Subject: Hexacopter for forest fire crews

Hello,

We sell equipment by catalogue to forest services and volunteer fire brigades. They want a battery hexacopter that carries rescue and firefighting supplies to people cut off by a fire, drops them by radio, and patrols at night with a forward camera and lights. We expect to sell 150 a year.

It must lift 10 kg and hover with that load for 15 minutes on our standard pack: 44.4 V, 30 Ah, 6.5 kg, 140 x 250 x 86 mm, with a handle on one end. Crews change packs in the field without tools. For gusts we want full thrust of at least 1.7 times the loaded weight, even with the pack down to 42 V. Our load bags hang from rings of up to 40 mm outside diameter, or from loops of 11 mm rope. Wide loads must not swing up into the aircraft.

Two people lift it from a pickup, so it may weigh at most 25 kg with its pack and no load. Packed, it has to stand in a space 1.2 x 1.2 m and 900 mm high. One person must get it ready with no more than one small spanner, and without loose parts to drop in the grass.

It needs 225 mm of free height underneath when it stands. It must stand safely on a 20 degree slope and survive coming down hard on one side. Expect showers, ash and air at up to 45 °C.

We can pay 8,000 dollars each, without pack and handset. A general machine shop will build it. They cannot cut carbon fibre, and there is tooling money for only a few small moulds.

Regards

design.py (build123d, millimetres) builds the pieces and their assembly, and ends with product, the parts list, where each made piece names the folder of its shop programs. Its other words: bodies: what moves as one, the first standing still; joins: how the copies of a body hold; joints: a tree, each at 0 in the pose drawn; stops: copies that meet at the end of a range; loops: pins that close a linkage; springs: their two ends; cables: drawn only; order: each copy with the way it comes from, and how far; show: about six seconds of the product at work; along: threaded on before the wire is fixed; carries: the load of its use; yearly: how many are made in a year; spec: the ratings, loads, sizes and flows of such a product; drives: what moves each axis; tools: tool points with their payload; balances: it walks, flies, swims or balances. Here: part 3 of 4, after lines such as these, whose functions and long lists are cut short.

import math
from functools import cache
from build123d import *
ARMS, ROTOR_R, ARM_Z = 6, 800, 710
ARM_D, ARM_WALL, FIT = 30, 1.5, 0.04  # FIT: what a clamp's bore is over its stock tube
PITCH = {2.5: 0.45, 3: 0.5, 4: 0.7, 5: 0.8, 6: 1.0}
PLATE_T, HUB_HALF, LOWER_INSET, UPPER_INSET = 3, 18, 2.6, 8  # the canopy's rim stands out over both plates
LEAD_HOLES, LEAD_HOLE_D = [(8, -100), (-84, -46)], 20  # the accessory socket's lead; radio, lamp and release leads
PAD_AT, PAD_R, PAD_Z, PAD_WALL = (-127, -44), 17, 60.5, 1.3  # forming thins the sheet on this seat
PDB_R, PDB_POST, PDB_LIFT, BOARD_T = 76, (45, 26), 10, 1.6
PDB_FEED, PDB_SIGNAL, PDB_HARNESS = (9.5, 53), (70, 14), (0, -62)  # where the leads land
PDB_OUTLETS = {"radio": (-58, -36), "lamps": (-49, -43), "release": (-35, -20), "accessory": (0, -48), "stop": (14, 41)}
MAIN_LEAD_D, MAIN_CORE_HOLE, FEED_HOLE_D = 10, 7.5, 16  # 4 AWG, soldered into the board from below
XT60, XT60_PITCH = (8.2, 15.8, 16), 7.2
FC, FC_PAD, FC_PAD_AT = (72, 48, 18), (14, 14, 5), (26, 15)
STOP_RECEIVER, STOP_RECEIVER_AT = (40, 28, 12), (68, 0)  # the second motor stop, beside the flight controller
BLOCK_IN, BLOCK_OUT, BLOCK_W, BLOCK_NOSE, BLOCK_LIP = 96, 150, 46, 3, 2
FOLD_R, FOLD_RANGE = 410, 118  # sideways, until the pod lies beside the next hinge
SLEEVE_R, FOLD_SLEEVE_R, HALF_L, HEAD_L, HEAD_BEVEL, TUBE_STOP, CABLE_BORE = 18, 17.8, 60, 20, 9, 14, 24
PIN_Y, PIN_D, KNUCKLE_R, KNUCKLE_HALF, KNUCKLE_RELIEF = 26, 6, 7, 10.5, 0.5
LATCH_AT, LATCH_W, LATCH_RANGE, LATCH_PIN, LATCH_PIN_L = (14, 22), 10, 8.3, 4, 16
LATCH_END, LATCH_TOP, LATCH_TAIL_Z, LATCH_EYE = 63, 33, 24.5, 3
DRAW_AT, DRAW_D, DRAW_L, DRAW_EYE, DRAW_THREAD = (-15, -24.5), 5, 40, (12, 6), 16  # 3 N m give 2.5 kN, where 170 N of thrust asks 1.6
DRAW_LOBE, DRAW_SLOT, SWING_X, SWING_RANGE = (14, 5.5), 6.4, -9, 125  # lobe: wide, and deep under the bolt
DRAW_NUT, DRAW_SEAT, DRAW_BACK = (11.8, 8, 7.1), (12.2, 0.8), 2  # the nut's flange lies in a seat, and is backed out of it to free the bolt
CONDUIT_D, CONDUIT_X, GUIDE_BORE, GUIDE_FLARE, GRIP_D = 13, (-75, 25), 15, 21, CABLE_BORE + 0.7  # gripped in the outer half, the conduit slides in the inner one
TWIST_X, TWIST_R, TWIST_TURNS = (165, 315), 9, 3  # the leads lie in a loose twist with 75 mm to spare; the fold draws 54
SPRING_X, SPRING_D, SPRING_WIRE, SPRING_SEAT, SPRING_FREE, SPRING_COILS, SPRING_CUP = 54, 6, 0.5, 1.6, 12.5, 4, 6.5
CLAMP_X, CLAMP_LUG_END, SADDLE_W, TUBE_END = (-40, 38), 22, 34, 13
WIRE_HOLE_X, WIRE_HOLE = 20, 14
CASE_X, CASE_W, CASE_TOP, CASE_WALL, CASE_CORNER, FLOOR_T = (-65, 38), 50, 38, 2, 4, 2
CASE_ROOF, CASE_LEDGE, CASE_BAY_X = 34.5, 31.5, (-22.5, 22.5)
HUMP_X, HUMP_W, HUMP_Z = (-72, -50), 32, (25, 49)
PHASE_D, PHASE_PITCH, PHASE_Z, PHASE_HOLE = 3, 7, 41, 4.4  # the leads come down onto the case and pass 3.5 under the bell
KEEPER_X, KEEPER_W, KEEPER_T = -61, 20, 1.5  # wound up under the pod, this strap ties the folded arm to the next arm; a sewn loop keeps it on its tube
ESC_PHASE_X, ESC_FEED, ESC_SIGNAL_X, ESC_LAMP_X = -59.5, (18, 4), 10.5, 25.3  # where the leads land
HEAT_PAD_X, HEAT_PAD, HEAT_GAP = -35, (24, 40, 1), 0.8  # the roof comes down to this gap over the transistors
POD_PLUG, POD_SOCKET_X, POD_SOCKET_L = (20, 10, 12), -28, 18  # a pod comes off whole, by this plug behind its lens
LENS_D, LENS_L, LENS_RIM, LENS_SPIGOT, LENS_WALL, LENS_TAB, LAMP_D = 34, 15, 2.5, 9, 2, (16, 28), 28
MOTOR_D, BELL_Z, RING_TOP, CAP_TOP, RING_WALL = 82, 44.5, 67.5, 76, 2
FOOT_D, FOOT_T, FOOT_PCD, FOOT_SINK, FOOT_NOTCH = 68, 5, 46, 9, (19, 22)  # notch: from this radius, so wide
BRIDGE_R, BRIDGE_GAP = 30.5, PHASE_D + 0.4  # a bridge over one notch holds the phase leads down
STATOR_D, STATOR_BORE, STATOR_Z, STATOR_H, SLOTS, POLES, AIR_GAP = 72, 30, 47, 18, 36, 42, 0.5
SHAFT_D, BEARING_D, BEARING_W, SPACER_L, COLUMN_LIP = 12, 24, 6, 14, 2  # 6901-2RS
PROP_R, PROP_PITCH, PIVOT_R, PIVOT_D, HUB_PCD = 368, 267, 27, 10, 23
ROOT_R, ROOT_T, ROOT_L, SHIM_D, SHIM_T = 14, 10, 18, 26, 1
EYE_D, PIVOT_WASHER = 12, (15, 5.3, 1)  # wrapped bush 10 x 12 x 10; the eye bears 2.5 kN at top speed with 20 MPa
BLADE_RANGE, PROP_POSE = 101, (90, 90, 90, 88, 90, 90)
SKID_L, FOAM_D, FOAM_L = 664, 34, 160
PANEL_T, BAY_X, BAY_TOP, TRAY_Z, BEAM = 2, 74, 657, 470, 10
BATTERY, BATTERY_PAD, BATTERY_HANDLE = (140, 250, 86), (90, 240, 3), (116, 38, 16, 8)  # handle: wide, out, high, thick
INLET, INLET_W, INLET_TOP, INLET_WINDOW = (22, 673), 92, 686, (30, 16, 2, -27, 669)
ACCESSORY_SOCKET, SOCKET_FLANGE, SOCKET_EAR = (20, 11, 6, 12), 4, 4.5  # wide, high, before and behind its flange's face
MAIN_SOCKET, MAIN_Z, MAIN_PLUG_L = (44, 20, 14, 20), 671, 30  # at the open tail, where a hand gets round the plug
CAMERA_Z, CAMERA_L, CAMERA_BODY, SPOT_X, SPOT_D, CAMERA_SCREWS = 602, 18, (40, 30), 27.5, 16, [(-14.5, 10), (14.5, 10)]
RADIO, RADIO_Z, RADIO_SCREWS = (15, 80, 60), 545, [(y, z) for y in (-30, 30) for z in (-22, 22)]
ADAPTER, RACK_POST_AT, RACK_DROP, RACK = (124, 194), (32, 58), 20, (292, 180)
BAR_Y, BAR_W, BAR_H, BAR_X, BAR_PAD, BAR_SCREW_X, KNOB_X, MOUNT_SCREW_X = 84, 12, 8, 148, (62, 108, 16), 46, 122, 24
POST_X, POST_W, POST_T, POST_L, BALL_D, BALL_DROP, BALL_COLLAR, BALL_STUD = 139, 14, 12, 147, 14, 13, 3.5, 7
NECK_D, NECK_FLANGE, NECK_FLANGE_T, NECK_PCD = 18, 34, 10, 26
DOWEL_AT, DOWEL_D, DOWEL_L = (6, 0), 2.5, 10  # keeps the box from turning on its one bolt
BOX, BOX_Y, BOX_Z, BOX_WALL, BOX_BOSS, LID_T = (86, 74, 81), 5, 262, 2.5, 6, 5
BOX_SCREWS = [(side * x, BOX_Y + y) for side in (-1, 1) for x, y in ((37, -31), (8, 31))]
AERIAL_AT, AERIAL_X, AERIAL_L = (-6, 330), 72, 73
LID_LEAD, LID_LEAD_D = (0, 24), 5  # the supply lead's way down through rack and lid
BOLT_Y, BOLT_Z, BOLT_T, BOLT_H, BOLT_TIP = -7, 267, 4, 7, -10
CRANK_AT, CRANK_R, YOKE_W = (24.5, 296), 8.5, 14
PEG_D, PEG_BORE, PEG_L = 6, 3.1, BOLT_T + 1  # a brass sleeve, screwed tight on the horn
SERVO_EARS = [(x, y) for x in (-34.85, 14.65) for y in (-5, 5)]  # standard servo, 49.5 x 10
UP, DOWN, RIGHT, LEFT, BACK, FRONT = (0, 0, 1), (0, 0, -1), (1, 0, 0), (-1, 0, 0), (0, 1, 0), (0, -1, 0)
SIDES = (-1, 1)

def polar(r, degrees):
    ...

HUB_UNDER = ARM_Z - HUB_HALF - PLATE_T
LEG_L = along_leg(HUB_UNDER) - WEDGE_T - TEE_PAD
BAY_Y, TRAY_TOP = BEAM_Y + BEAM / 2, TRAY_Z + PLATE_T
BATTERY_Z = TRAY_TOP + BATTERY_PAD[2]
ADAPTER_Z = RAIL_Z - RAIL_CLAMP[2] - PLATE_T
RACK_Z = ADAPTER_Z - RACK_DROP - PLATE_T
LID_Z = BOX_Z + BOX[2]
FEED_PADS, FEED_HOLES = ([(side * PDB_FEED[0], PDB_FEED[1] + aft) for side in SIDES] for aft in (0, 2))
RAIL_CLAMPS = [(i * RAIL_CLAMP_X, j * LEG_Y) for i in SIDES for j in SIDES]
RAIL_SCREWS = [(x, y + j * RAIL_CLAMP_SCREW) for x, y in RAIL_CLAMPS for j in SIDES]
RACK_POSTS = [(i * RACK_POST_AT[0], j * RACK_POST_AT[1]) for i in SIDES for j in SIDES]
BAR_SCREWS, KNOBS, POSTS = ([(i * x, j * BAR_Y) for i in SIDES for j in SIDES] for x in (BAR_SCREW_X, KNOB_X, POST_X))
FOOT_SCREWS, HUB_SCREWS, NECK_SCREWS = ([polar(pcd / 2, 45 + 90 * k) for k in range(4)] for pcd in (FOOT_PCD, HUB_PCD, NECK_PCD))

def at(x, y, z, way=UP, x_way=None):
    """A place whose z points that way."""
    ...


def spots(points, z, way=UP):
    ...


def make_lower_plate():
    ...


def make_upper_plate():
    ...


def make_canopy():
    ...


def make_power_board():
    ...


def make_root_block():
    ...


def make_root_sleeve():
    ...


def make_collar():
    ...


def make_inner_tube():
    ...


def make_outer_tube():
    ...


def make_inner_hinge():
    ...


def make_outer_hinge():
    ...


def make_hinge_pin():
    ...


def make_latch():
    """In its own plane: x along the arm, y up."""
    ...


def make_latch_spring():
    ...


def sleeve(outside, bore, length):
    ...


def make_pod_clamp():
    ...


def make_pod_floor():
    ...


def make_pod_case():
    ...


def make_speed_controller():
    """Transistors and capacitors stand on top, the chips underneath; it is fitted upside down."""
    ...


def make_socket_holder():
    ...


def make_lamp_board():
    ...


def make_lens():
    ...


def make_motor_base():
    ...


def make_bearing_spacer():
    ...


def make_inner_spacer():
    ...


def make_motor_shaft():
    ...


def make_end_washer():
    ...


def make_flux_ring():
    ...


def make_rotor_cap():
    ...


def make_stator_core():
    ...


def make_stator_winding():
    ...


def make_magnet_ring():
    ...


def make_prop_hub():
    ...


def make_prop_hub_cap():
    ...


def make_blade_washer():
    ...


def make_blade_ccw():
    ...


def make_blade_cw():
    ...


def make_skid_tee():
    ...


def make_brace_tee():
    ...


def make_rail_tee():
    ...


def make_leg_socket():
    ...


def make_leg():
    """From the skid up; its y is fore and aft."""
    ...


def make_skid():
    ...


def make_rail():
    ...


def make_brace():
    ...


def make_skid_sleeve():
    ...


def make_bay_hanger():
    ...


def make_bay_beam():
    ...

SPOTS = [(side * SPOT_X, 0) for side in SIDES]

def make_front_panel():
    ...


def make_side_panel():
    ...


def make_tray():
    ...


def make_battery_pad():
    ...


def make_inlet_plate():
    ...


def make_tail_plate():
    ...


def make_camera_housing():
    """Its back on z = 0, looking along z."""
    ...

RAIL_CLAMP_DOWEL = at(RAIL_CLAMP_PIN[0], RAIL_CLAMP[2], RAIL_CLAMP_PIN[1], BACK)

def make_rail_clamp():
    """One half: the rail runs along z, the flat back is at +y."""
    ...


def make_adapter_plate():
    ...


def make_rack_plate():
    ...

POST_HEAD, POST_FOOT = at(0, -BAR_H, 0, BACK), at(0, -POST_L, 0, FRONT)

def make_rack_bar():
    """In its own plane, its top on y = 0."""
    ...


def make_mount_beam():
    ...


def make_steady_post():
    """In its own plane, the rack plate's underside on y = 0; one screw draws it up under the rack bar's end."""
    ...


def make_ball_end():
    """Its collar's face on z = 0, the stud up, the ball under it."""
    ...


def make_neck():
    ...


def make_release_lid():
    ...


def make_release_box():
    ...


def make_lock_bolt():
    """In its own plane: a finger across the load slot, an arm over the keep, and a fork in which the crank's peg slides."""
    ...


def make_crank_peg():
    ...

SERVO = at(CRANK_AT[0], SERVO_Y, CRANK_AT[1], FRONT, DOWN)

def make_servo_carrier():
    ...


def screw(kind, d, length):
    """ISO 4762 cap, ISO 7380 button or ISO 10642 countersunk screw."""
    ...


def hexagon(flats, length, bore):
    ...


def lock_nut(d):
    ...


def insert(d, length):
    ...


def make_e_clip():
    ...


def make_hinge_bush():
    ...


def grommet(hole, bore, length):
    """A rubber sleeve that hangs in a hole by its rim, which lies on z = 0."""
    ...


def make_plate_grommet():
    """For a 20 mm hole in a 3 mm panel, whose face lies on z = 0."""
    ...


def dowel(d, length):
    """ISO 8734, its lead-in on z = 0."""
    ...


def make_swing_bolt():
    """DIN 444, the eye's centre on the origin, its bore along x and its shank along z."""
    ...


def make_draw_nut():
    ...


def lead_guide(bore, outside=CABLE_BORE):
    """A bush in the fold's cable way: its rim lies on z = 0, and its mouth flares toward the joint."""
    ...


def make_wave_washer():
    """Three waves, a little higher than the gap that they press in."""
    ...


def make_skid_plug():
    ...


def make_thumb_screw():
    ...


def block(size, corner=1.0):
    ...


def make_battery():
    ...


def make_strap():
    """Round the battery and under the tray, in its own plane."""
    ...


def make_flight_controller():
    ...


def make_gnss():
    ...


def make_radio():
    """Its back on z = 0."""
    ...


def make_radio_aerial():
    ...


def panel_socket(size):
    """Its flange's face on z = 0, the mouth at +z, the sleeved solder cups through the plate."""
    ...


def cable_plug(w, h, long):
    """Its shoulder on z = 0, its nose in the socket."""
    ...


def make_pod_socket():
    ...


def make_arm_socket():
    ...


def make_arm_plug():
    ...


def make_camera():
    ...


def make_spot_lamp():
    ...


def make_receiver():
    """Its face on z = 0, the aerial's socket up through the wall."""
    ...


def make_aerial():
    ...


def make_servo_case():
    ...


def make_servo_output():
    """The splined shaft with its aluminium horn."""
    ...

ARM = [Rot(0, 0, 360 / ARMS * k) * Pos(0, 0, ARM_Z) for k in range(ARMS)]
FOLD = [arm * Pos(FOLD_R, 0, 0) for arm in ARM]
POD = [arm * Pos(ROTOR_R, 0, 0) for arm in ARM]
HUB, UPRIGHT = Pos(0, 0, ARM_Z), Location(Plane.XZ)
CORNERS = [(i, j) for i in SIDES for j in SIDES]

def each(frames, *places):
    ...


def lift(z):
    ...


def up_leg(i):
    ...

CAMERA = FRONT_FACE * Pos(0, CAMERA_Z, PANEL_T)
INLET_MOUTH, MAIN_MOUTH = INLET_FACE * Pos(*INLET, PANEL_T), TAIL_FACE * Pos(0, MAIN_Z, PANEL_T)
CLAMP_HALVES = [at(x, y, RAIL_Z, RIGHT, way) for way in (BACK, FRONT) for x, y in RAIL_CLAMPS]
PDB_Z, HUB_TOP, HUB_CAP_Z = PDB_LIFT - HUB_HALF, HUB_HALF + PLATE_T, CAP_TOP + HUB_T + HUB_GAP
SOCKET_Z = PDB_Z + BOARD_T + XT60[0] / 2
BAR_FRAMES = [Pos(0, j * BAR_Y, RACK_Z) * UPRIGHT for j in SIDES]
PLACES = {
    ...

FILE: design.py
    "Clamp dowel": each(CLAMP_HALVES, RAIL_CLAMP_DOWEL * at(0, 0, PLATE_T, DOWN)),
    "Rail screw": spots(RAIL_SCREWS, TRAY_TOP),
    "Rail nut": spots(RAIL_SCREWS, ADAPTER_Z, DOWN),
    "Adapter plate": [lift(ADAPTER_Z)],
    "Rack standoff": spots(RACK_POSTS, RACK_Z + PLATE_T),
    "Rack plate": [lift(RACK_Z)],
    "Rack screw": spots(BAR_SCREWS, RACK_Z + PLATE_T) + spots(RACK_POSTS, RACK_Z, DOWN) + spots(RACK_POSTS, ADAPTER_Z + PLATE_T),
    "Thumb screw": spots(KNOBS, RACK_Z + PLATE_T),
    "Rack bar": BAR_FRAMES,
    "Mount beam": [lift(RACK_Z - BAR_H)],
    "Mount screw": [at(i * MOUNT_SCREW_X, j * (BAR_Y + BAR_W / 2), RACK_Z - BAR_H / 2, (0, j, 0)) for i, j in CORNERS],
    "Steady post": [Pos(x, y, RACK_Z) * UPRIGHT for x, y in POSTS],
    "Post screw": spots(POSTS, RACK_Z + PLATE_T),
    "Ball end": spots(POSTS, RACK_Z - POST_L),
    # release
    "Neck": [lift(LID_Z + LID_T)],
    "Neck dowel": spots([DOWEL_AT], RACK_Z - BAR_H - DOWEL_L / 2),
    "Neck bolt": [lift(RACK_Z)],
    "Neck screw": spots(NECK_SCREWS, LID_Z + LID_T + NECK_FLANGE_T),
    "Release lid": [lift(LID_Z)],
    "Lid grommet": spots([LID_LEAD], LID_Z + LID_T),
    "Beam grommet": spots([LID_LEAD], RACK_Z),
    "Lid screw": spots(BOX_SCREWS, LID_Z + LID_T),
    "Lid insert": spots(BOX_SCREWS, LID_Z),
    "Release box": [Location()],
    "Servo carrier": [Location()],
    "Servo insert": each([SERVO], *spots(SERVO_EARS, 0)),
    "Servo screw": each([SERVO], *spots(SERVO_EARS, 2.5)),
    "Servo case": [SERVO],
    "Servo output": [SERVO],
    "Crank peg": [SERVO * Pos(0, -CRANK_R, 16.6)],
    "Crank screw": [SERVO * Pos(0, -CRANK_R, 16.6 + PEG_L)],
    "Lock bolt": [Pos(0, BOLT_Y, 0) * UPRIGHT],
    "Release receiver": [at(BOX_WALL - BOX[0] / 2, *AERIAL_AT, LEFT, BACK)],
    "Aerial": [at(-BOX[0] / 2, *AERIAL_AT, LEFT, DOWN)],
}

SCREWS = {
    "Lower plate screw": ("ISO7380", 4, 10), "Upper plate screw": ("ISO7380", 4, 10), "Standoff screw": ("ISO7380", 3, 8), "Power board screw": ("ISO7380", 3, 6),
    "Canopy screw": ("ISO7380", 3, 6), "Receiver screw": ("ISO7380", 3, 6), "Root lock screw": ("ISO7380", 3, 10),
    "Inner pinch screw": ("ISO4762", 3, 12), "Inner lock screw": ("ISO7380", 3, 4), "Outer pinch screw": ("ISO4762", 3, 12), "Outer lock screw": ("ISO7380", 3, 4),
    "Pod pinch screw": ("ISO4762", 3, 12), "Pod lock screw": ("ISO7380", 3, 5), "Saddle screw": ("ISO7380", 3, 6), "Case screw": ("ISO7380", 3, 8),
    "Controller screw": ("ISO7380", 2.5, 5), "Motor screw": ("ISO10642", 4, 8), "End screw": ("ISO7380", 5, 10), "Hub screw": ("ISO7380", 3, 25), "Pivot screw": ("ISO7380", 5, 12),
    "Gear pinch screw": ("ISO4762", 3, 12), "Tee bolt": ("ISO7380", 3, 30), "Socket screw": ("ISO7380", 4, 10), "Beam screw": ("ISO7380", 4, 20), "Panel screw": ("ISO7380", 3, 8),
    "Hanger screw": ("ISO4762", 4, 55), "Socket plate screw": ("ISO7380", 3, 8), "Flange screw": ("ISO7380", 3, 6), "Camera screw": ("ISO7380", 3, 6), "Radio screw": ("ISO7380", 3, 6),
    "Rail screw": ("ISO7380", 3, 35), "Rack screw": ("ISO7380", 4, 10), "Post screw": ("ISO7380", 6, 20), "Mount screw": ("ISO7380", 3, 20), "Neck bolt": ("ISO4762", 6, 20), "Neck screw": ("ISO4762", 3, 14),
    "Lid screw": ("ISO7380", 4, 10), "Servo screw": ("ISO7380", 3, 8), "Crank screw": ("ISO7380", 3, 8),
}


def copies(name, piece=None):
    """A piece at each of its places; screws are known by their name."""
    piece = screw(*SCREWS[name]) if piece is None else piece
    return [place * piece for place in PLACES[name]]


if __name__ == "__main__":
    assembly = Compound(children=[
        *copies("Lower plate", make_lower_plate()),  # Lower plate
        *copies("Plate grommet", make_plate_grommet()),  # Plate grommet
        *copies("Feed grommet", grommet(FEED_HOLE_D, MAIN_LEAD_D + 3, PLATE_T)),  # Feed grommet
        *copies("Upper plate", make_upper_plate()),  # Upper plate
        *copies("Lower plate screw"),  # Lower plate screw
        *copies("Upper plate screw"),  # Upper plate screw
        *copies("Hub standoff", hexagon(5.5, PDB_LIFT, 3)),  # Hub standoff
        *copies("Standoff screw"),  # Standoff screw
        *copies("Power board", make_power_board()),  # Power board
        *copies("Power board screw"),  # Power board screw
        *copies("Arm socket", make_arm_socket()),  # Arm socket
        *copies("Arm plug", make_arm_plug()),  # Arm plug
        *copies("Damper pad", block(FC_PAD)),  # Damper pad
        *copies("Flight controller", make_flight_controller()),  # Flight controller
        *copies("Stop receiver", block(STOP_RECEIVER)),  # Stop receiver
        *copies("Canopy", make_canopy()),  # Canopy
        *copies("Canopy screw"),  # Canopy screw
        *copies("Satellite receiver", make_gnss()),  # Satellite receiver
        *copies("Receiver screw"),  # Receiver screw
        *copies("Root block", make_root_block()),  # Root block
        *copies("Root lock screw"),  # Root lock screw
        *copies("Inner tube", make_inner_tube()),  # Inner tube
        *copies("Root sleeve", make_root_sleeve()),  # Root sleeve
        *copies("Collar", make_collar()),  # Collar
        *copies("Inner hinge", make_inner_hinge()),  # Inner hinge
        *copies("Lead guide", lead_guide(GUIDE_BORE)),  # Lead guide
        *copies("Swing bolt", make_swing_bolt()),  # Swing bolt
        *copies("Swing pin", dowel(DRAW_D, DRAW_LOBE[0])),  # Swing pin
        *copies("Draw nut", make_draw_nut()),  # Draw nut
        *copies("Inner pinch screw"),  # Inner pinch screw
        *copies("Inner lock screw"),  # Inner lock screw
        *copies("Hinge pin", make_hinge_pin()),  # Hinge pin
        *copies("Hinge clip", make_e_clip()),  # Hinge clip
        *copies("Outer hinge", make_outer_hinge()),  # Outer hinge
        *copies("Lead grip", lead_guide(CONDUIT_D, GRIP_D)),  # Lead grip
        *copies("Hinge bush", make_hinge_bush()),  # Hinge bush
        *copies("Outer pinch screw"),  # Outer pinch screw
        *copies("Outer lock screw"),  # Outer lock screw
        *copies("Latch", make_latch()),  # Latch
        *copies("Latch pin", dowel(LATCH_PIN, LATCH_PIN_L)),  # Latch pin
        *copies("Latch spring", make_latch_spring()),  # Latch spring
        *copies("Outer tube", make_outer_tube()),  # Outer tube
        *copies("Keeper strap", sleeve(ARM_D + 2 * KEEPER_T, ARM_D, KEEPER_W)),  # Keeper strap
        *copies("Pod clamp", make_pod_clamp()),  # Pod clamp
        *copies("Pod pinch screw"),  # Pod pinch screw
        *copies("Pod lock screw"),  # Pod lock screw
        *copies("Pod floor", make_pod_floor()),  # Pod floor
        *copies("Saddle screw"),  # Saddle screw
        *copies("Floor grommet", grommet(WIRE_HOLE, WIRE_HOLE - 2, 5)),  # Floor grommet
        *copies("Pod case", make_pod_case()),  # Pod case
        *copies("Phase grommet", grommet(PHASE_HOLE, PHASE_D + 0.2, CASE_WALL)),  # Phase grommet
        *copies("Case screw"),  # Case screw
        *copies("Speed controller", make_speed_controller()),  # Speed controller
        *copies("Controller screw"),  # Controller screw
        *copies("Heat pad", block(HEAT_PAD, 2)),  # Heat pad
        *copies("Socket holder", make_socket_holder()),  # Socket holder
        *copies("Pod socket", make_pod_socket()),  # Pod socket
        *copies("Pod plug", cable_plug(*POD_PLUG)),  # Pod plug
        *copies("Lens", make_lens()),  # Lens
        *copies("Yellow lens", make_lens()),  # Yellow lens
        *copies("Lamp board", make_lamp_board()),  # Lamp board
        *copies("Motor base", make_motor_base()),  # Motor base
        *copies("Motor screw"),  # Motor screw
        *copies("Stator core", make_stator_core()),  # Stator core
        *copies("Stator winding", make_stator_winding()),  # Stator winding
        *copies("Bearing outer ring", sleeve(BEARING_D, 16.4, BEARING_W)),  # Bearing outer ring
        *copies("Bearing inner ring", sleeve(15.8, SHAFT_D, BEARING_W)),  # Bearing inner ring
        *copies("Bearing spacer", make_bearing_spacer()),  # Bearing spacer
        *copies("Wave washer", make_wave_washer()),  # Wave washer
        *copies("Inner spacer", make_inner_spacer()),  # Inner spacer
        *copies("Motor shaft", make_motor_shaft()),  # Motor shaft
        *copies("End washer", make_end_washer()),  # End washer
        *copies("End screw"),  # End screw
        *copies("Rotor cap", make_rotor_cap()),  # Rotor cap
        *copies("Flux ring", make_flux_ring()),  # Flux ring
        *copies("Magnet ring", make_magnet_ring()),  # Magnet ring
        *copies("Propeller hub", make_prop_hub()),  # Propeller hub
        *copies("Hub cap", make_prop_hub_cap()),  # Hub cap
        *copies("Hub screw"),  # Hub screw
        *copies("Pivot washer", sleeve(*PIVOT_WASHER)),  # Pivot washer
        *copies("Pivot screw"),  # Pivot screw
        *copies("Blade washer", make_blade_washer()),  # Blade washer
        *copies("Blade CCW", make_blade_ccw()),  # Blade CCW
        *copies("Blade CW", make_blade_cw()),  # Blade CW
        *copies("Blade bush", sleeve(EYE_D, PIVOT_D, ROOT_T)),  # Blade bush
        *copies("Leg", make_leg()),  # Leg
        *copies("Skid", make_skid()),  # Skid
        *copies("Skid sleeve", make_skid_sleeve()),  # Skid sleeve
        *copies("Skid plug", make_skid_plug()),  # Skid plug
        *copies("Brace", make_brace()),  # Brace
        *copies("Rail", make_rail()),  # Rail
        *copies("Skid tee", make_skid_tee()),  # Skid tee
        *copies("Brace tee", make_brace_tee()),  # Brace tee
        *copies("Rail tee", make_rail_tee()),  # Rail tee
        *copies("Leg socket", make_leg_socket()),  # Leg socket
        *copies("Gear pinch screw"),  # Gear pinch screw
        *copies("Tee bolt"),  # Tee bolt
        *copies("Tee nut", lock_nut(3)),  # Tee nut
        *copies("Socket screw"),  # Socket screw
        *copies("Bay hanger", make_bay_hanger()),  # Bay hanger
        *copies("Bay beam", make_bay_beam()),  # Bay beam
        *copies("Beam screw"),  # Beam screw
        *copies("Hanger screw"),  # Hanger screw
        *copies("Beam nut", lock_nut(4)),  # Beam nut
        *copies("Tray", make_tray()),  # Tray
        *copies("Front panel", make_front_panel()),  # Front panel
        *copies("Side panel", make_side_panel()),  # Side panel
        *copies("Panel screw"),  # Panel screw
        *copies("Inlet plate", make_inlet_plate()),  # Inlet plate
        *copies("Tail plate", make_tail_plate()),  # Tail plate
        *copies("Socket plate screw"),  # Socket plate screw
        *copies("Accessory socket", panel_socket(ACCESSORY_SOCKET)),  # Accessory socket
        *copies("Battery socket", panel_socket(MAIN_SOCKET)),  # Battery socket
        *copies("Flange screw"),  # Flange screw
        *copies("Battery plug", cable_plug(*MAIN_SOCKET[:2], MAIN_PLUG_L)),  # Battery plug
        *copies("Battery pad", make_battery_pad()),  # Battery pad
        *copies("Battery", make_battery()),  # Battery
        *copies("Battery strap", make_strap()),  # Battery strap
        *copies("Camera housing", make_camera_housing()),  # Camera housing
        *copies("Camera", make_camera()),  # Camera
        *copies("Spot lamp", make_spot_lamp()),  # Spot lamp
        *copies("Camera insert", insert(3, 5)),  # Camera insert
        *copies("Camera screw"),  # Camera screw
        *copies("Data radio", make_radio()),  # Data radio
        *copies("Radio aerial", make_radio_aerial()),  # Radio aerial
        *copies("Radio screw"),  # Radio screw
        *copies("Rail clamp", make_rail_clamp()),  # Rail clamp
        *copies("Clamp dowel", dowel(DOWEL_D, DOWEL_L)),  # Clamp dowel
        *copies("Rail screw"),  # Rail screw
        *copies("Rail nut", lock_nut(3)),  # Rail nut
        *copies("Adapter plate", make_adapter_plate()),  # Adapter plate
        *copies("Rack standoff", hexagon(7, RACK_DROP, 4)),  # Rack standoff
        *copies("Rack plate", make_rack_plate()),  # Rack plate
        *copies("Rack screw"),  # Rack screw
        *copies("Thumb screw", make_thumb_screw()),  # Thumb screw
        *copies("Rack bar", make_rack_bar()),  # Rack bar
        *copies("Mount beam", make_mount_beam()),  # Mount beam
        *copies("Mount screw"),  # Mount screw
        *copies("Steady post", make_steady_post()),  # Steady post
        *copies("Post screw"),  # Post screw
        *copies("Ball end", make_ball_end()),  # Ball end
        *copies("Neck", make_neck()),  # Neck
        *copies("Neck dowel", dowel(DOWEL_D, DOWEL_L)),  # Neck dowel
        *copies("Neck bolt"),  # Neck bolt
        *copies("Neck screw"),  # Neck screw
        *copies("Release lid", make_release_lid()),  # Release lid
        *copies("Lid grommet", grommet(LID_LEAD_D, 3.6, LID_T)),  # Lid grommet
        *copies("Beam grommet", grommet(LID_LEAD_D, 3.6, BAR_H)),  # Beam grommet
        *copies("Lid screw"),  # Lid screw
        *copies("Lid insert", insert(4, 6)),  # Lid insert
        *copies("Release box", make_release_box()),  # Release box
        *copies("Servo carrier", make_servo_carrier()),  # Servo carrier
        *copies("Servo insert", insert(3, 5)),  # Servo insert
        *copies("Servo screw"),  # Servo screw
        *copies("Servo case", make_servo_case()),  # Servo case
        *copies("Servo output", make_servo_output()),  # Servo output
        *copies("Crank peg", make_crank_peg()),  # Crank peg
        *copies("Crank screw"),  # Crank screw
        *copies("Lock bolt", make_lock_bolt()),  # Lock bolt
        *copies("Release receiver", make_receiver()),  # Release receiver
        *copies("Aerial", make_aerial()),  # Aerial
    ])


# ======== The product

def made(name, material, finish, **more):
    return name, {"folder": name.lower().replace(" ", "_"), "material": material, "finish": finish, **more}


def unit(name, bought, material, finish, grams, **more):
    return name, {"bought": bought, "material": material, "finish": finish, "grams": grams, **more}


def thread(male, d, place, length, pitch=None):
    return {"male": male, "d": d, "pitch": pitch or PITCH[d], "from": point(place, 0, 0, 0), "to": point(place, 0, 0, -length)}


def point(frame, x, y, z):
    return [round(v, 3) for v in (frame * Pos(x, y, z)).position]


def heading(frame, way=UP):
    return [round(v, 5) for v in (frame * Pos(*way)).position - frame.position]


def every(name):
    return [f"{name}-{n + 1}" for n in range(len(PLACES[name]))]


def of_arm(name, k):
    """The copies that belong to arm k."""
    if name == "Blade":
        return every("Blade CW" if k % 2 else "Blade CCW")[k // 2 * 2:k // 2 * 2 + 2]
    if name == "Lens":
        return (every("Lens") + every("Yellow lens"))[k:k + 1]
    share = len(PLACES[name]) // ARMS
    return every(name)[k * share:(k + 1) * share]


def place_of(copy):
    name, _, number = copy.rpartition("-")
    return PLACES[name][int(number) - 1]


def put(names, way=None, travel=0, frame=Location()):
    names = [names] if isinstance(names, str) else names
    return [{"put": names, "from": heading(frame, way), "travel": travel} if way else {"put": names}]


def drive_in(names, way=UP, travel=45):
    """Each copy comes along its own axis; those that come the same way share a step."""
    ways = {}
    for name in names:
        ways.setdefault(tuple(v + 0.0 for v in heading(place_of(name), way)), []).append(name)
    return [{"put": same, "from": list(along), "travel": travel} for along, same in ways.items()]


def group(name, *steps):
    return [{"group": name, "steps": [step for some in steps for step in some]}]


def arm_steps(k):
    """Motor, pod and arm, built on the bench."""
    a, n = lambda name: of_arm(name, k), k + 1
    on = lambda name, way, travel: put(a(name) if name[0] != "@" else f"{name} {n}", way, travel, ARM[k])
    bearings = list(zip(a("Bearing outer ring"), a("Bearing inner ring")))
    return [
        *group(f"rotor {n}", put(a("Rotor cap")), on("Motor shaft", UP, 45), on("Flux ring", DOWN, 35), on("Magnet ring", DOWN, 35)),
        *group(f"clamp {n}", put(a("Pod clamp")), on("Pod floor", UP, 20), drive_in(a("Saddle screw") + a("Floor grommet"))),
        *group(f"case {n}", put(a("Pod case")), drive_in(a("Phase grommet"), UP, 10)),
        *group(f"socket {n}", put(a("Socket holder")), on("Pod socket", RIGHT, 25)),
        *group(f"lamp {n}", put(a("Lens")), on("Lamp board", LEFT, 15)),
        # The shaft is pressed into the upper bearing while an anvil can still reach its inner ring; the lower bearing goes on by its inner ring.
        *group(f"pod {n}", put(a("Motor base")), put(list(bearings[0]), DOWN, 35), put(a("Stator core") + a("Stator winding"), UP, 30), on("@rotor", UP, 45),
               on("Inner spacer", DOWN, 30), on("Bearing spacer", DOWN, 30), on("Wave washer", DOWN, 15), put(list(bearings[1]), DOWN, 15), on("End washer", DOWN, 15), drive_in(a("End screw")),
               on("@case", DOWN, 30), drive_in(a("Motor screw")), on("Heat pad", DOWN, 25), on("Speed controller", DOWN, 25), drive_in(a("Controller screw")),
               on("@clamp", DOWN, 30), drive_in(a("Case screw"))),
        *group(f"outer arm {n}", put(a("Outer hinge")), drive_in(a("Hinge bush"), UP, 20), on("Lead grip", RIGHT, 65),
               on("Outer tube", RIGHT, 60), drive_in(a("Outer lock screw") + a("Outer pinch screw")), on("@socket", RIGHT, 55), on("Keeper strap", RIGHT, 80),
               on("@pod", RIGHT, 70), on("Pod plug", RIGHT, 65), on("@lamp", RIGHT, 25), drive_in(a("Pod lock screw") + a("Pod pinch screw"))),
        *group(f"inner half {n}", put(a("Inner hinge")), on("Lead guide", LEFT, 65), on("Swing bolt", DOWN, 15), drive_in(a("Swing pin"), UP, 20)),
        *group(f"arm {n}", put(a("Root block")), on("Inner tube", RIGHT, 70), drive_in(a("Root lock screw")), on("Root sleeve", RIGHT, 260), on("Collar", RIGHT, 130),
               on("@inner half", RIGHT, 60), drive_in(a("Inner lock screw") + a("Inner pinch screw")), on("@outer arm", RIGHT, 40), on("Hinge pin", UP, 50), on("Hinge clip", BACK, 20),
               on("Draw nut", RIGHT, 15), on("Latch spring", UP, 15), on("Latch", UP, 20), drive_in(a("Latch pin"), UP, 25)),
    ]


def propeller_steps(k):
    a = lambda name: of_arm(name, k)
    bushed = [step for blade, bush in zip(a("Blade"), a("Blade bush")) for step in group(f"bushed {blade}", put(blade), put(bush, UP, 15))]
    return [*bushed, *put(a("Propeller hub"), UP, 20), *put(a("Blade washer")[:2], UP, 20), *[step for blade in a("Blade") for step in put(f"@bushed {blade}", UP, 30)], *put(a("Blade washer")[2:], UP, 15),
            *put(a("Hub cap"), UP, 15), *put(a("Pivot washer"), UP, 10), *drive_in(a("Hub screw") + a("Pivot screw"))]


def gear_steps(s):
    """One side of the landing gear: 0 left, 1 right."""
    two = lambda name, skip=0: every(name)[skip + 2 * s:skip + 2 * s + 2]
    up, down = tuple(up_leg(SIDES[s])), tuple(-up_leg(SIDES[s]))
    bolted = lambda skip: drive_in(two("Tee bolt", skip)) + drive_in(two("Tee nut", skip), UP, 10)
    return [
        *group(f"skid {s + 1}", put(every("Skid")[s]), drive_in(two("Skid tee"), UP, SKID_L / 2), bolted(0), drive_in(two("Skid plug"), UP, 20), drive_in(two("Skid sleeve"), LEFT, FOAM_L + 15)),
        *group(f"brace {s + 1}", put(every("Brace")[s]), drive_in(two("Brace tee"), LEFT, 40)),
        *group(f"side {s + 1}", put(f"@skid {s + 1}"), put(two("Leg"), up, 40), put(f"@brace {s + 1}", up, LEG_L), bolted(4), put(two("Rail tee"), up, 300), bolted(8),
               put(two("Leg socket"), up, 40), drive_in(two("Gear pinch screw") + two("Gear pinch screw", 4) + two("Gear pinch screw", 12))),
    ]


def socket_steps(name, end, plate, socket):
    """An upper beam with its socket and hangers: 0 at the nose, 1 at the tail."""
    two = lambda what: every(what)[2 * end:2 * end + 2]
    return group(name, put(every("Bay beam")[2 + end]), put(plate, BACK, 10), drive_in(two("Socket plate screw")), drive_in([socket], UP, 30), drive_in(two("Flange screw")), put(every("Bay hanger")[end::2], UP, 10))


RACK_SCREWS, HALVES = every("Rack screw"), [f"@clamp half {n + 1}" for n in range(len(CLAMP_HALVES))]
order = [
    *[step for name, half, pin in zip(HALVES, every("Rail clamp"), every("Clamp dowel")) for step in group(name[1:], put(half), drive_in([pin], DOWN, 15))],
    *[step for k in range(ARMS) for step in arm_steps(k)],
    *gear_steps(0), *gear_steps(1),
    *group("servo", put("Servo carrier-1"), drive_in(every("Servo insert"), UP, 10), put(["Servo case-1", "Servo output-1"], FRONT, 40), drive_in(every("Servo screw")),
           put("Crank peg-1", FRONT, 10), drive_in(every("Crank screw"))),
    *group("lid", put("Release lid-1"), put("Neck-1", UP, 15), put("Neck dowel-1", UP, 10), drive_in(every("Neck screw"), UP, 20), put("Lid grommet-1", UP, 10)),
    *group("release", put("Release box-1"), drive_in(every("Lid insert"), UP, 10), [{"put": ["Release receiver-1"], "path": [[12, 0, 0], [0, 0, 40]]}], put("Aerial-1", LEFT, 15),
           [{"put": ["Lock bolt-1"], "path": [[2 * CRANK_R, 0, 0], [0, 0, 90]]}], put("@servo", UP, 90), put("@lid", UP, 20), drive_in(every("Lid screw"))),
    *group("rack", put("Rack plate-1"), put(every("Rack standoff"), UP, 10), drive_in(RACK_SCREWS[4:8]), put(every("Rack bar"), DOWN, 20), drive_in(RACK_SCREWS[:4] + every("Thumb screw")),
           put("Mount beam-1", DOWN, 30), drive_in(every("Mount screw")), put("Beam grommet-1", UP, 15), put(every("Steady post"), DOWN, 20), drive_in(every("Post screw")), put(every("Ball end"), DOWN, 15),
           put("@release", DOWN, 200), drive_in(every("Neck bolt")), put("Adapter plate-1", UP, 20), drive_in(RACK_SCREWS[8:]), *[put(half, UP, 20) for half in HALVES[4:]]),
    *group("camera", put("Camera housing-1"), drive_in(every("Camera insert"), UP, 10), put("Camera-1", BACK, 25), put(every("Spot lamp"), FRONT, 20)),
    *group("front", put("Front panel-1"), put("@camera", FRONT, 10), drive_in(every("Camera screw"))),
    *group("left wall", put("Side panel-1"), put("Data radio-1", LEFT, 10), drive_in(every("Radio screw")), put(every("Radio aerial"), UP, 10)),
    *socket_steps("inlet", 0, "Inlet plate-1", "Accessory socket-1"), *socket_steps("tail", 1, "Tail plate-1", "Battery socket-1"),
    *group("tray", put("Tray-1"), put(every("Bay beam")[:2], UP, 15), drive_in(every("Beam screw")), drive_in(every("Beam nut"), UP, 10), put("Battery pad-1", UP, 15),
           *[put(half, DOWN, 20) for half in HALVES[:4]]),
    *group("power", put("Power board-1"), put(every("Arm socket"), UP, 15)),
    *group("deck", put("Lower plate-1"), put(every("Plate grommet") + every("Feed grommet"), UP, 10), put(every("Hub standoff"), UP, 10), drive_in(every("Standoff screw")), put("@power", UP, 20), drive_in(every("Power board screw")),
           *[put(f"@arm {k + 1}", UP, 60) for k in range(ARMS)], drive_in(every("Lower plate screw")), drive_in(every("Arm plug"), UP, 10)),
    *group("canopy", put("Canopy-1"), put("Satellite receiver-1", UP, 15), drive_in(every("Receiver screw"))),
    *put("@side 1"), *put(every("Rail"), RIGHT, 40), *put("@side 2", RIGHT, 40), *drive_in(every("Gear pinch screw")[8:12]),
    *put("@tray", UP, 240), *put("@rack", DOWN, 30), *drive_in(every("Rail screw")), *drive_in(every("Rail nut"), UP, 8),
    *put("@deck", UP, 60), *drive_in(every("Socket screw")), *put("Upper plate-1", UP, 30), *drive_in(every("Upper plate screw")),
    *put("@inlet", DOWN, 45), *put("@tail", DOWN, 45), *drive_in(every("Hanger screw"), UP, 60),
    *put("@front", FRONT, 20), *put("@left wall", LEFT, 10), *put("Side panel-2", RIGHT, 10), *drive_in(every("Panel screw"), UP, 15),
    *put(every("Damper pad"), UP, 10), *put("Flight controller-1", UP, 20), *put("Stop receiver-1", UP, 20), *put("@canopy", UP, 100), *drive_in(every("Canopy screw"), UP, 80),
    *[step for k in range(ARMS) for step in propeller_steps(k)],
    {"put": ["Battery-1"], "path": [[0, 0, 14], [0, 290, 0]]}, {"put": every("Battery strap"), "in_place": "wound"}, *put("Battery plug-1", BACK, 25),
]

OUTER_ARM = ["Outer hinge", "Hinge bush", "Outer pinch screw", "Outer lock screw", "Latch pin", "Latch spring", "Lead grip", "Outer tube", "Keeper strap", "Pod clamp", "Pod pinch screw", "Pod lock screw",
             "Pod floor", "Saddle screw", "Floor grommet", "Pod case", "Phase grommet", "Case screw", "Speed controller", "Controller screw", "Heat pad", "Socket holder", "Pod socket", "Pod plug", "Lens", "Lamp board",
             "Motor base", "Motor screw", "Stator core", "Stator winding", "Bearing outer ring", "Bearing spacer", "Wave washer"]
ROTOR = ["Bearing inner ring", "Inner spacer", "Motor shaft", "End washer", "End screw", "Rotor cap", "Flux ring", "Magnet ring", "Propeller hub", "Hub cap", "Hub screw", "Pivot washer", "Pivot screw", "Blade washer"]
ARM_JOINS = [("Inner tube", "Root block", "glue"), ("Collar", "Inner tube", "glue"), ("Inner hinge", "Inner tube", "clamp"), ("Outer hinge", "Outer tube", "clamp"),
             ("Pod clamp", "Outer tube", "clamp"), ("Hinge bush", "Outer hinge", "press"), ("Latch pin", "Outer hinge", "press"), ("Swing pin", "Inner hinge", "press"), ("Lamp board", "Lens", "glue"),
             ("Stator core", "Motor base", "glue"), ("Bearing inner ring", "Motor shaft", "press"), ("Motor shaft", "Rotor cap", "press"),
             ("Flux ring", "Rotor cap", "glue"), ("Magnet ring", "Flux ring", "glue"), ("Heat pad", "Pod case", "glue"),
             ("Floor grommet", "Pod floor", "press"), ("Phase grommet", "Pod case", "press"), ("Pod socket", "Socket holder", "glue"), ("Socket holder", "Outer tube", "glue"),
             ("Lead guide", "Inner hinge", "press"), ("Lead grip", "Outer hinge", "press"), ("Keeper strap", "Outer tube", "tie"),
             ("Arm plug", "Arm socket", "press"), ("Pod plug", "Pod socket", "press")]  # plugs, here and at the battery, hold by their sprung contacts


DRAW_RANGE = 360 * DRAW_BACK / PITCH[DRAW_D]


def unlocked(k):
    """Arm k's draw nut backed off, its latch pressed, and both its blades laid back along it."""
    return {f"draw {k + 1}": DRAW_RANGE, f"blade {k + 1}a": 180 - PROP_POSE[k], f"blade {k + 1}b": -PROP_POSE[k], f"latch {k + 1}": LATCH_RANGE}


bodies = {"frame": [], "crank": ["Servo output-1", "Crank peg-1", "Crank screw-1"], "bolt": ["Lock bolt-1"]}
joints = [{"name": "release", "type": "hinge", "on": "frame", "moves": "crank", "at": point(SERVO, 0, 0, 12), "axis": list(BACK), "range": [0, 180]},
          {"name": "lock bolt", "type": "slide", "on": "frame", "moves": "bolt", "at": [0, BOLT_Y, BOLT_Z + BOLT_H / 2], "axis": list(RIGHT), "range": [0, 2 * CRANK_R]}]
# Drawing the bolt from under 10 kg on a dry steel ring takes (0.45 x 100 + 0.28 x 100 N) x 8.5 mm and the peg's friction, 0.7 N m; its tip goes 1 mm past the slot.
drives = [{"joint": "release", "by": ["Servo case-1", "Servo output-1"], "rated": 1.2, "peak": 3.4, "speed": 375}]
joins, stops, springs = [], [], []

for k in range(ARMS):
    n, a, beside = k + 1, lambda name: of_arm(name, k), (k + 1) % ARMS
    bodies |= {f"arm {n}": [c for name in OUTER_ARM for c in a(name)], f"latch {n}": a("Latch"), f"swing {n}": a("Swing bolt"), f"draw {n}": a("Draw nut"),
               f"rotor {n}": [c for name in ROTOR for c in a(name)]}
    joins += [[copy, a(other)[0], how] for name, other, how in ARM_JOINS for copy in a(name)]
    joins += [[a("Arm socket")[0], "Power board-1", "solder"], [a("Bearing outer ring")[0], a("Motor base")[0], "press"]]
    joints += [{"name": f"fold {n}", "type": "hinge", "on": "frame", "moves": f"arm {n}", "at": point(FOLD[k], 0, PIN_Y, 0), "axis": list(UP), "range": [0, FOLD_RANGE],
                "after": {**unlocked(k), **unlocked(beside), f"swing {n}": 90, f"swing {beside + 1}": 90, f"fold {beside + 1}": FOLD_RANGE - 8},  # all arms are swung nearly in before any goes home
                "holds_by": a("Latch") + a("Inner hinge")},  # when straight; a folded arm is tied by its keeper strap
               {"name": f"swing {n}", "type": "hinge", "on": "frame", "moves": f"swing {n}", "at": point(FOLD[k], SWING_X, *DRAW_AT), "axis": heading(ARM[k], BACK), "range": [0, SWING_RANGE],
                "after": {f"draw {n}": DRAW_RANGE}, "holds_by": a("Draw nut") + a("Outer hinge")},
               {"name": f"draw {n}", "type": "screw", "on": f"swing {n}", "moves": f"draw {n}", "at": point(FOLD[k], HEAD_L, *DRAW_AT), "axis": heading(ARM[k], RIGHT), "pitch": PITCH[DRAW_D], "range": [0, DRAW_RANGE]},
               {"name": f"latch {n}", "type": "hinge", "on": f"arm {n}", "moves": f"latch {n}", "at": point(FOLD[k], LATCH_AT[0], 0, LATCH_AT[1]), "axis": heading(ARM[k], BACK), "range": [0, LATCH_RANGE]},
               {"name": f"rotor {n}", "type": "hinge", "on": f"arm {n}", "moves": f"rotor {n}", "at": point(POD[k], 0, 0, STATOR_Z), "axis": list(DOWN if k % 2 else UP)}]
    for letter, blade, bush, washer in zip("ab", a("Blade"), a("Blade bush"), a("Blade washer")[:1:-1]):
        bodies[f"blade {n}{letter}"] = [blade, bush]
        joins.append([bush, blade, "press"])
        joints.append({"name": f"blade {n}{letter}", "type": "hinge", "on": f"rotor {n}", "moves": f"blade {n}{letter}", "at": point(place_of(blade), 0, 0, 0), "axis": list(UP),
                       "range": [-BLADE_RANGE, BLADE_RANGE], "holds_by": [washer, blade]})
    stops += [{"joint": f"fold {n}", "at": end, "between": a("Outer hinge") + a("Inner hinge")} for end in (0, FOLD_RANGE)]
    stops += [{"joint": f"swing {n}", "at": end, "between": a("Swing bolt") + a(half)} for end, half in ((0, "Outer hinge"), (SWING_RANGE, "Inner hinge"))]
    stops += [{"joint": f"latch {n}", "at": end, "between": a("Latch") + a("Outer hinge")} for end in (0, LATCH_RANGE)]
    springs.append({"copy": a("Latch spring")[0], "from": [f"arm {n}", point(FOLD[k], SPRING_X, 0, SLEEVE_R - SPRING_SEAT)], "to": [f"latch {n}", point(FOLD[k], SPRING_X, 0, LATCH_TAIL_Z + SPRING_SEAT)]})
    # 0.095 N m an ampere: 3 N m at 31 A, 6 at the controller's limit of 63 A. A charged pack gives 4700 rpm at the rated torque.
    drives.append({"joint": f"rotor {n}", "by": a("Stator core") + a("Magnet ring"), "rated": 3, "peak": 6, "speed": 4700 * 6})
for n, (i, j) in enumerate(CORNERS, 1):
    skid, rail = SIDES.index(i) + 1, SIDES.index(j) + 1
    joins += [[f"Skid tee-{n}", f"Leg-{n}", "clamp"], [f"Leg socket-{n}", f"Leg-{n}", "clamp"], [f"Brace tee-{n}", f"Brace-{skid}", "clamp"], [f"Rail tee-{n}", f"Rail-{rail}", "clamp"],
              [f"Skid sleeve-{n}", f"Skid-{skid}", "press"], [f"Skid plug-{n}", f"Skid-{skid}", "press"], [f"Rail clamp-{n}", f"Rail-{rail}", "clamp"], [f"Rail clamp-{n + 4}", f"Rail-{rail}", "clamp"],
              [f"Damper pad-{n}", "Upper plate-1", "glue"], [f"Damper pad-{n}", "Flight controller-1", "glue"],
              [f"Lid insert-{n}", "Release box-1", "press"], [f"Servo insert-{n}", "Servo carrier-1", "press"]]  # all inserts are set hot
for n in (1, 2):
    joins += [[f"Camera insert-{n}", "Camera housing-1", "press"], [f"Spot lamp-{n}", "Camera housing-1", "glue"], [f"Battery strap-{n}", "Battery-1", "tie"]]  # closed by hook and loop, and glued under the tray
for n, (half, pin) in enumerate(zip(every("Rail clamp"), every("Clamp dowel"))):
    joins += [[pin, half, "press"], [pin, "Tray-1" if n < len(RAIL_CLAMPS) else "Adapter plate-1", "glue"]]
joins += [[copy, "Lower plate-1", "press"] for copy in every("Feed grommet")]
joins += [["Battery pad-1", "Tray-1", "glue"], ["Battery plug-1", "Battery socket-1", "press"], ["Lid grommet-1", "Release lid-1", "press"], ["Beam grommet-1", "Mount beam-1", "press"],
          ["Neck dowel-1", "Neck-1", "press"], ["Release receiver-1", "Release box-1", "glue"], ["Stop receiver-1", "Upper plate-1", "glue"]]


def cable(d, colour, *points):
    return {"d": d, "finish": f"{colour} rubber", "through": [list(p) for p in points]}


def arm_cables(k):
    arm, hub = f"arm {k + 1}", lambda *p: ("frame", point(ARM[k], *p))
    outer, pod = (lambda *p: (arm, point(FOLD[k], *p))), lambda *p: (arm, point(POD[k], *p))
    board, plug, steps = CASE_LEDGE - BOARD_T, POD_SOCKET_X + POD_SOCKET_L + POD_PLUG[2], 6 * TWIST_TURNS
    across = lambda v, z: [hub(FOLD_R + CONDUIT_X[0], v, z), hub(FOLD_R - TUBE_STOP + 2, v, z), outer(TUBE_STOP - 2, v, z), outer(CONDUIT_X[1], v, z)]
    out = [cable(CONDUIT_D, "black", *across(0, 0))]
    leads = [(4, colour, 2.1 * side, -1, (PDB_R + 8, XT60_PITCH / 2 * side, SOCKET_Z)) for side, colour in zip(SIDES, ("black", "red"))]
    for d, colour, v, z, start in [*leads, (2.5, "white", 0, 2.8, (*PDB_SIGNAL, PDB_Z + BOARD_T))]:
        twist = [hub(TWIST_X[0] + (TWIST_X[1] - TWIST_X[0]) * n / steps, *polar(TWIST_R, math.degrees(math.atan2(z, v)) + 60 * n)) for n in range(steps + 1)]
        out.append(cable(d, colour, hub(*start), hub(BLOCK_IN, v, z), hub(BLOCK_OUT - 15, v, z), *twist, *across(v, z), outer(250, v, z), pod(POD_SOCKET_X - 20, 2 * v, z), pod(POD_SOCKET_X, 2 * v, z)))
    for side, colour in zip(SIDES, ("black", "red")):
        v = 2.6 * side
        out.append(cable(4, colour, pod(plug, 1.5 * v, 0), pod(WIRE_HOLE_X - 12, 1.3 * v, 0), pod(WIRE_HOLE_X - 3.5, v, 3.5), pod(WIRE_HOLE_X, v, 12), pod(WIRE_HOLE_X - 0.5, v, board - 9), pod(ESC_FEED[0], ESC_FEED[1] * side, board)))
    out.append(cable(1.6, "white", pod(plug, 0, 3), pod(WIRE_HOLE_X - 9, 0, 5), pod(WIRE_HOLE_X - 4, 0, 13), pod(WIRE_HOLE_X - 4.5, 0, board - 9), pod(ESC_SIGNAL_X, 0, board)))
    lying = CASE_TOP + PHASE_D / 2  # on the case, under the bell and the bridge
    for phase, colour in zip((-1, 0, 1), ("blue", "yellow", "orange")):
        way = [(ESC_PHASE_X, CASE_LEDGE), (ESC_PHASE_X + 2.8, PHASE_Z - 2.8), (HUMP_X[1], PHASE_Z), (HUMP_X[1] + 4, PHASE_Z - 0.6), (-MOTOR_D / 2, lying + 0.1), (-FOOT_D / 2, lying), (2.5 - BRIDGE_R, lying + 1.6), (-25.5, STATOR_Z - 2.5)]
        out.append(cable(PHASE_D, colour, *[pod(x, phase * PHASE_PITCH, z) for x, z in way]))
    out.append(cable(1.6, "white", pod(ESC_LAMP_X, 0, board), pod(WIRE_HOLE_X + 4, 0, 16), pod(WIRE_HOLE_X + 3.5, 0, 6), pod(CLAMP_X[1] - LENS_SPIGOT - BOARD_T, 0, 0)))
    return out


def frame_cable(d, colour, *points):
    return cable(d, colour, *[("frame", list(p)) for p in points])


def twin(d, across, *points):
    """A red and a black core side by side."""
    return [frame_cable(d, colour, *[Vector(p) + Vector(across) * side * d / 2 for p in points]) for side, colour in zip(SIDES, ("red", "black"))]


# Supply rails and what they feed:
#   44.4 V (12 cells, 30 Ah): battery - 4 AWG pair - anti-spark plug at the tail (250 A, 500 A for seconds), the cut-out - power board; 85 A in hover, 330 A for seconds.
#     Each of its six XT60 sockets has an 80 A fuse and feeds one speed controller through a 12 AWG pair and the pod's plug (14 A hover, 43 A at full throttle, limited to 55 A).
#     Each controller feeds its stator through three phase leads. It limits their current to 63 A by its shunt, cuts back when hot, and reports speed, current and heat on its signal lead.
#     Its capacitors bear 20 A of ripple (9 A in hover, 15 A at rated torque). It makes its own 12 V and 3.3 V, and has a 12 V, 0.1 A outlet for its lamp board.
#   12 V, 1 A, own fuse and converter: the flight controller alone, which gives the satellite receiver 5 V.
#   12 V, 1 A, own fuse and converter: the data radio, which feeds the camera and takes its video by one lead; also the flight controller's second input.
#   12 V, 5 A, own fuse and converter, each outlet fused again: stop receiver and its relays 0.1 A, lamps 0.35 A, accessory socket 1 A, release receiver 1.7 A (it gives the servo 7.4 V, 2.3 A at stall).
#   Throttle and motor stop: two aerials - radio - flight controller - power board - a signal lead in each arm.
#   Second motor stop: pocket transmitter - stop receiver - six relays on the power board, closed at rest, that break the signal leads; once open, the board holds them so until the pack is unplugged.
DECK_TOP, FC_SOCKET_Z, BOARD_TOP = ARM_Z + HUB_TOP, ARM_Z + HUB_TOP + FC_PAD[2] + 8, ARM_Z + PDB_Z + BOARD_T
(NOSE_X, NOSE_Y), (AUX_X, AUX_Y) = LEAD_HOLES
PLUG_Y, CUPS_Y = (point(MAIN_MOUTH, 0, 0, z)[1] for z in (MAIN_SOCKET[2] + MAIN_PLUG_L, -MAIN_SOCKET[3]))
RADIO_X, RADIO_Y, FC_PORT_Y = -BAY_X - PANEL_T - RADIO[0] / 2, -RADIO[1] / 2, 4 - FC[1] / 2
cables = [c for k in range(ARMS) for c in arm_cables(k)]
for (x, y), side, colour in zip(FEED_PADS, SIDES, ("red", "black")):
    apart = MAIN_LEAD_D / 2 * side
    cables += [frame_cable(MAIN_LEAD_D, colour, (63, -20 - apart, BATTERY_Z + BATTERY[2]), (66, -20 - apart, 595), (62, 12, 630 - apart), (60 + apart, 90, 634), (58 + apart, 190, 634), (52 + apart, 232, 642),
                           (24 + apart, 242 - apart, 660), (x + 2, 216, MAIN_Z), (x, PLUG_Y, MAIN_Z)),
               frame_cable(MAIN_LEAD_D, colour, (x, CUPS_Y, MAIN_Z), (x, y + 31, MAIN_Z), (x, y + 9, MAIN_Z + 9), (x, y + 2, HUB_UNDER + 1.5), (x, y, ARM_Z + PDB_Z))]
cables += [
    frame_cable(3, "black", (*PDB_OUTLETS["stop"], BOARD_TOP), (15, 44, ARM_Z + 8), (24, 43, DECK_TOP + 5), (42, 35, DECK_TOP + 8), (57, 25, DECK_TOP + 7), (62, STOP_RECEIVER[1] / 2, DECK_TOP + 6)),
    frame_cable(3, "white", (PDB_HARNESS[0] - 3.5, PDB_HARNESS[1], BOARD_TOP), (-1, -60, ARM_Z + 12), (5, -50, FC_SOCKET_Z - 7), (8, -34, FC_SOCKET_Z), (8, FC_PORT_Y, FC_SOCKET_Z)),
    *twin(1.6, RIGHT, (PDB_HARNESS[0] + 3.5, PDB_HARNESS[1], BOARD_TOP), (8, -60, ARM_Z + 12), (19, -50, FC_SOCKET_Z - 7), (24, -34, FC_SOCKET_Z), (24, FC_PORT_Y, FC_SOCKET_Z)),
    *twin(1.8, (0.7, -0.7, 0), (-24, FC_PORT_Y, FC_SOCKET_Z), (-30, -38, FC_SOCKET_Z), (-100, PAD_AT[1], FC_SOCKET_Z), (PAD_AT[0] + 3, PAD_AT[1], ARM_Z + PAD_Z - 14), (*PAD_AT, ARM_Z + PAD_Z)),
    frame_cable(3, "black", (-8, FC_PORT_Y, FC_SOCKET_Z), (-8, -44, FC_SOCKET_Z - 3), (-14, -56, DECK_TOP - 4), (-40, -46, ARM_Z + 12), (AUX_X + 8, AUX_Y + 4, ARM_Z + 2), (AUX_X + 1, AUX_Y + 4, HUB_UNDER),
                (RADIO_X, AUX_Y, 630), (RADIO_X, RADIO_Y - 14, RADIO_Z + 36), (RADIO_X, RADIO_Y, RADIO_Z + 22)),
    *twin(1.4, RIGHT, (*PDB_OUTLETS["radio"], BOARD_TOP), (-66, -40, ARM_Z + 4), (AUX_X + 7, AUX_Y + 1, ARM_Z - 4), (AUX_X + 3.5, AUX_Y, HUB_UNDER), (RADIO_X, AUX_Y - 5, 630), (RADIO_X, RADIO_Y - 18, RADIO_Z + 28), (RADIO_X, RADIO_Y, RADIO_Z + 10)),
    frame_cable(3, "black", (RADIO_X, RADIO_Y, RADIO_Z - 4), (RADIO_X, RADIO_Y - 22, RADIO_Z + 2), (RADIO_X + 1, -80, 580), (-BAY_X, -92, CAMERA_Z - 2), (-20, -104, CAMERA_Z), (0, -122, CAMERA_Z), (0, -BAY_Y - PANEL_T, CAMERA_Z)),
    *[core for (x, _), side in zip(SPOTS, SIDES) for core in twin(1, (0.7, 0, 0.7), (*PDB_OUTLETS["lamps"], BOARD_TOP), (-60, -46, ARM_Z + 5), (AUX_X + 5, AUX_Y - 4, ARM_Z - 4), (AUX_X + 1.2 * side, AUX_Y - 4.5, HUB_UNDER),
                                                                (AUX_X + 2, AUX_Y - 14, 640), (-66, -76, 600 + side), (x - 10, -104, CAMERA_Z - 4), (x, -124, CAMERA_Z), point(CAMERA, x, 0, 0), point(CAMERA, x, 0, CAMERA_L - 12))],
    *twin(1.8, RIGHT, (*PDB_OUTLETS["accessory"], BOARD_TOP), (8, -52, ARM_Z + 6), (16, -74, ARM_Z + 6), (NOSE_X + 1, NOSE_Y + 3, ARM_Z - 6), (NOSE_X, NOSE_Y, HUB_UNDER), (INLET[0] - 6, NOSE_Y - 4, INLET[1] + 3),
          point(INLET_MOUTH, 0, 0, -ACCESSORY_SOCKET[3])),
    frame_cable(3.5, "black", (*PDB_OUTLETS["release"], BOARD_TOP), (-46, -24, ARM_Z + 8), (-72, -36, ARM_Z + 8), (AUX_X - 2, AUX_Y, ARM_Z - 6), (AUX_X - 4, AUX_Y, HUB_UNDER), (-96, -44, 660), (-128, -34, 580), (-141, -24, 515),
                (-124, -12, 462), (-80, 6, 436), (LID_LEAD[0] - 14, LID_LEAD[1], 436), (*LID_LEAD, RACK_Z + PLATE_T), (*LID_LEAD, LID_Z + 20), (*LID_LEAD, LID_Z - 4), (-8, 20, 327), (-18, 6, 324), (-BOX[0] / 2 + BOX_WALL + 14, -4, 326)),
    *twin(1.3, BACK, (-BOX[0] / 2 + BOX_WALL + 14, -8, 330), (-16, 0, 320), (-12, 20, 310), (-2, 30, 290), (8, 32, 276), (20, 32, 273), (CRANK_AT[0], 32, CRANK_AT[1] - 10.1)),
]

ALU, HARD_ALU, STAINLESS, NYLON = "aluminium 6061-T6", "aluminium 7075-T6", "stainless steel 303", "PA6-GF30"
CARBON_SHEET = "phenolic laminate"
CARBON_TUBE = ALU
ANODISED, CARBON, PLASTIC = "#17171a anodised", "#242426 plastic", "#1c1c1e plastic"
MOTOR = "frameless outrunner motor 72 x 18, 36 slots, 42 poles, 100 rpm/V, 44.4 V, 32 A continuous, 65 A peak"
SERVO_NAME = "waterproof digital servo 40 x 20, steel gears, 180 deg, 3.4 N m at 7.4 V, with aluminium horn"
pieces = dict([
    *[made(name, CARBON_SHEET, CARBON) for name in ("Lower plate", "Upper plate", "Tray", "Front panel", "Side panel", "Adapter plate", "Rack plate")],
    *[made(name, CARBON_TUBE, ANODISED) for name in ("Inner tube", "Outer tube", "Leg", "Skid", "Rail", "Brace")],
    *[made(name, ALU, ANODISED) for name in ("Root block", "Collar", "Inner hinge", "Outer hinge", "Pod clamp", "Pod floor", "Pod case", "Motor base", "Rotor cap", "Skid tee", "Brace tee", "Rail tee",
                                             "Leg socket", "Rail clamp", "Mount beam", "Neck", "Release lid")],
    made("Steady post", ALU, ANODISED, threads=[thread(False, 4, POST_FOOT, BALL_STUD + 1.4)]),
    *[made(name, HARD_ALU, ANODISED) for name in ("Latch", "Propeller hub", "Hub cap", "Rack bar")],
    *[made(name, ALU, "aluminium") for name in ("Bearing spacer", "Bay hanger", "Bay beam", "Inlet plate", "Tail plate")],
    made("Ball end", STAINLESS, "stainless steel", threads=[thread(True, 4, lift(BALL_STUD), BALL_STUD - 1.6)]),
    *[made(name, STAINLESS, "stainless steel") for name in ("Motor shaft", "Inner spacer", "End washer")],
    made("Hinge pin", "stainless steel 420", "stainless steel"),  # hardened: alone, with the swing bolt slack, it would bear 470 MPa at 170 N of thrust
    *[made(name, NYLON, "#2c2c2e plastic") for name in ("Blade CCW", "Blade CW", "Root sleeve")],
    *[made(name, "PA12", "#262626 plastic") for name in ("Camera housing", "Release box", "Servo carrier", "Socket holder")],
    *[made(name, "FR4", "green plastic") for name in ("Power board", "Speed controller")], made("Lamp board", "FR4", "white plastic"),
    made("Canopy", "ASA", PLASTIC), made("Lens", "PC", "clear"), ("Yellow lens", made("Lens", "PC", "#e8d45a clear")[1]),
    made("Flux ring", "mild steel S235", "#17171a paint"), made("Latch spring", "stainless steel 304", "stainless steel"), made("Lock bolt", "stainless steel 304", "stainless steel"),
    made("Crank peg", "brass C360", "brass"), made("Blade washer", "PTFE", "white plastic"), *[made(name, "foam", "#333335 rubber") for name in ("Skid sleeve", "Battery pad")],
    # Every screw and stud that goes into a tapped hole has a locking patch, which the standard names leave out
    *[(name, {"bought": f"{kind} M{d}x{length}", "finish": "stainless steel"}) for name, (kind, d, length) in SCREWS.items()],
    *[(name, {"bought": bought}) for name, bought in (("Tee nut", "ISO10511 M3"), ("Rail nut", "ISO10511 M3"), ("Beam nut", "ISO10511 M4"), ("Hinge clip", "DIN6799 5"),
                                                      ("Camera insert", "INSERT M3x5"), ("Servo insert", "INSERT M3x5"), ("Lid insert", "INSERT M4x6"),
                                                      ("Bearing outer ring", "BEARING 6901"), ("Bearing inner ring", "BEARING 6901"))],  # greased and sealed (2RS), which the standard name leaves out
    unit("Stator core", MOTOR, "electrical steel", "steel", 270), unit("Stator winding", MOTOR, "copper", "copper", 115), unit("Magnet ring", MOTOR, "neodymium magnet", "nickel", 70),
    *[unit(name, f"hardened dowel pin {d} m6 x {long}, steel, ISO 8734", "hardened steel, 60 HRC", "ground steel", grams)
      for name, d, long, grams in (("Latch pin", LATCH_PIN, LATCH_PIN_L, 1.6), ("Neck dowel", DOWEL_D, DOWEL_L, 0.4), ("Clamp dowel", DOWEL_D, DOWEL_L, 0.4))],
    unit("Plate grommet", "rubber grommet for a 20 mm hole, 20 x 15, 3 mm panel", "rubber", "black rubber", 2.2, flexible=True),
    unit("Swing pin", f"hardened and ground parallel pin {DRAW_D} h6 x {DRAW_LOBE[0]}, steel", "hardened steel, 60 HRC", "ground steel", 2.2),
    unit("Swing bolt", "eye bolt DIN 444 B M5 x 40, A2", "stainless steel", "blackened steel", 9, threads=[thread(True, DRAW_D, lift(DRAW_L), DRAW_THREAD)]),
    unit("Draw nut", "flanged nylon-insert lock nut ISO 7043 M5, A2", "stainless steel", "blackened steel", 2, threads=[thread(False, DRAW_D, lift(DRAW_NUT[2]), DRAW_NUT[2])]),
    unit("Lead guide", "nylon cable bush for a 24 mm hole, 15 bore, flared", "PA6", "black plastic", 3.5), unit("Lead grip", "rubber conduit grommet for a 24 mm hole, grips 13 mm, flared", "rubber EPDM", "black rubber", 4),
    unit("Keeper strap", "hook-and-loop strap 20 x 330, one end sewn into a loop for a 30 mm tube", "fabric", "black fabric", 3),
    unit("Wave washer", "wave spring washer for bearing 6901, 23.6 x 20.4 x 0.3, 40 N", "spring steel", "steel", 0.3, flexible=True),
    unit("Blade bush", "wrapped plain bush 10 x 12 x 10", "mild steel strip with sintered bronze and PTFE lining", "tin-plated steel", 2.6),
    unit("Pivot washer", "large washer ISO 7093 M5, 15 x 1", "stainless steel", "stainless steel", 1.2),
    *[unit(f"Pod {half}", f"keyed cable {half}, 2 poles of 60 A and 2 signal pins", "PA6", "yellow plastic", 5) for half in ("socket", "plug")],
    unit("Hinge bush", "flanged composite bush 6 x 8 x 8, flange 12", "mild steel strip with sintered bronze and PTFE lining", "tin-plated steel", 1.8),
    unit("Hub standoff", "aluminium spacer, hexagon 5.5, 10 long, tapped M3 through", "aluminium", ANODISED, 0.5, threads=[thread(False, 3, lift(PDB_LIFT), PDB_LIFT)]),
    unit("Rack standoff", "aluminium spacer, hexagon 7, 20 long, tapped M4 through", "aluminium", "aluminium", 1.6, threads=[thread(False, 4, lift(RACK_DROP), RACK_DROP)]),
    unit("Thumb screw", "knurled thumb screw DIN 464 M4 x 10", "steel", "blackened steel", 8, threads=[thread(True, 4, Location(), 10)]),
    unit("Skid plug", "tube end plug or cap, plug for tube dia. 20 x 1-2", "polyethylene", "black plastic", 1.5),
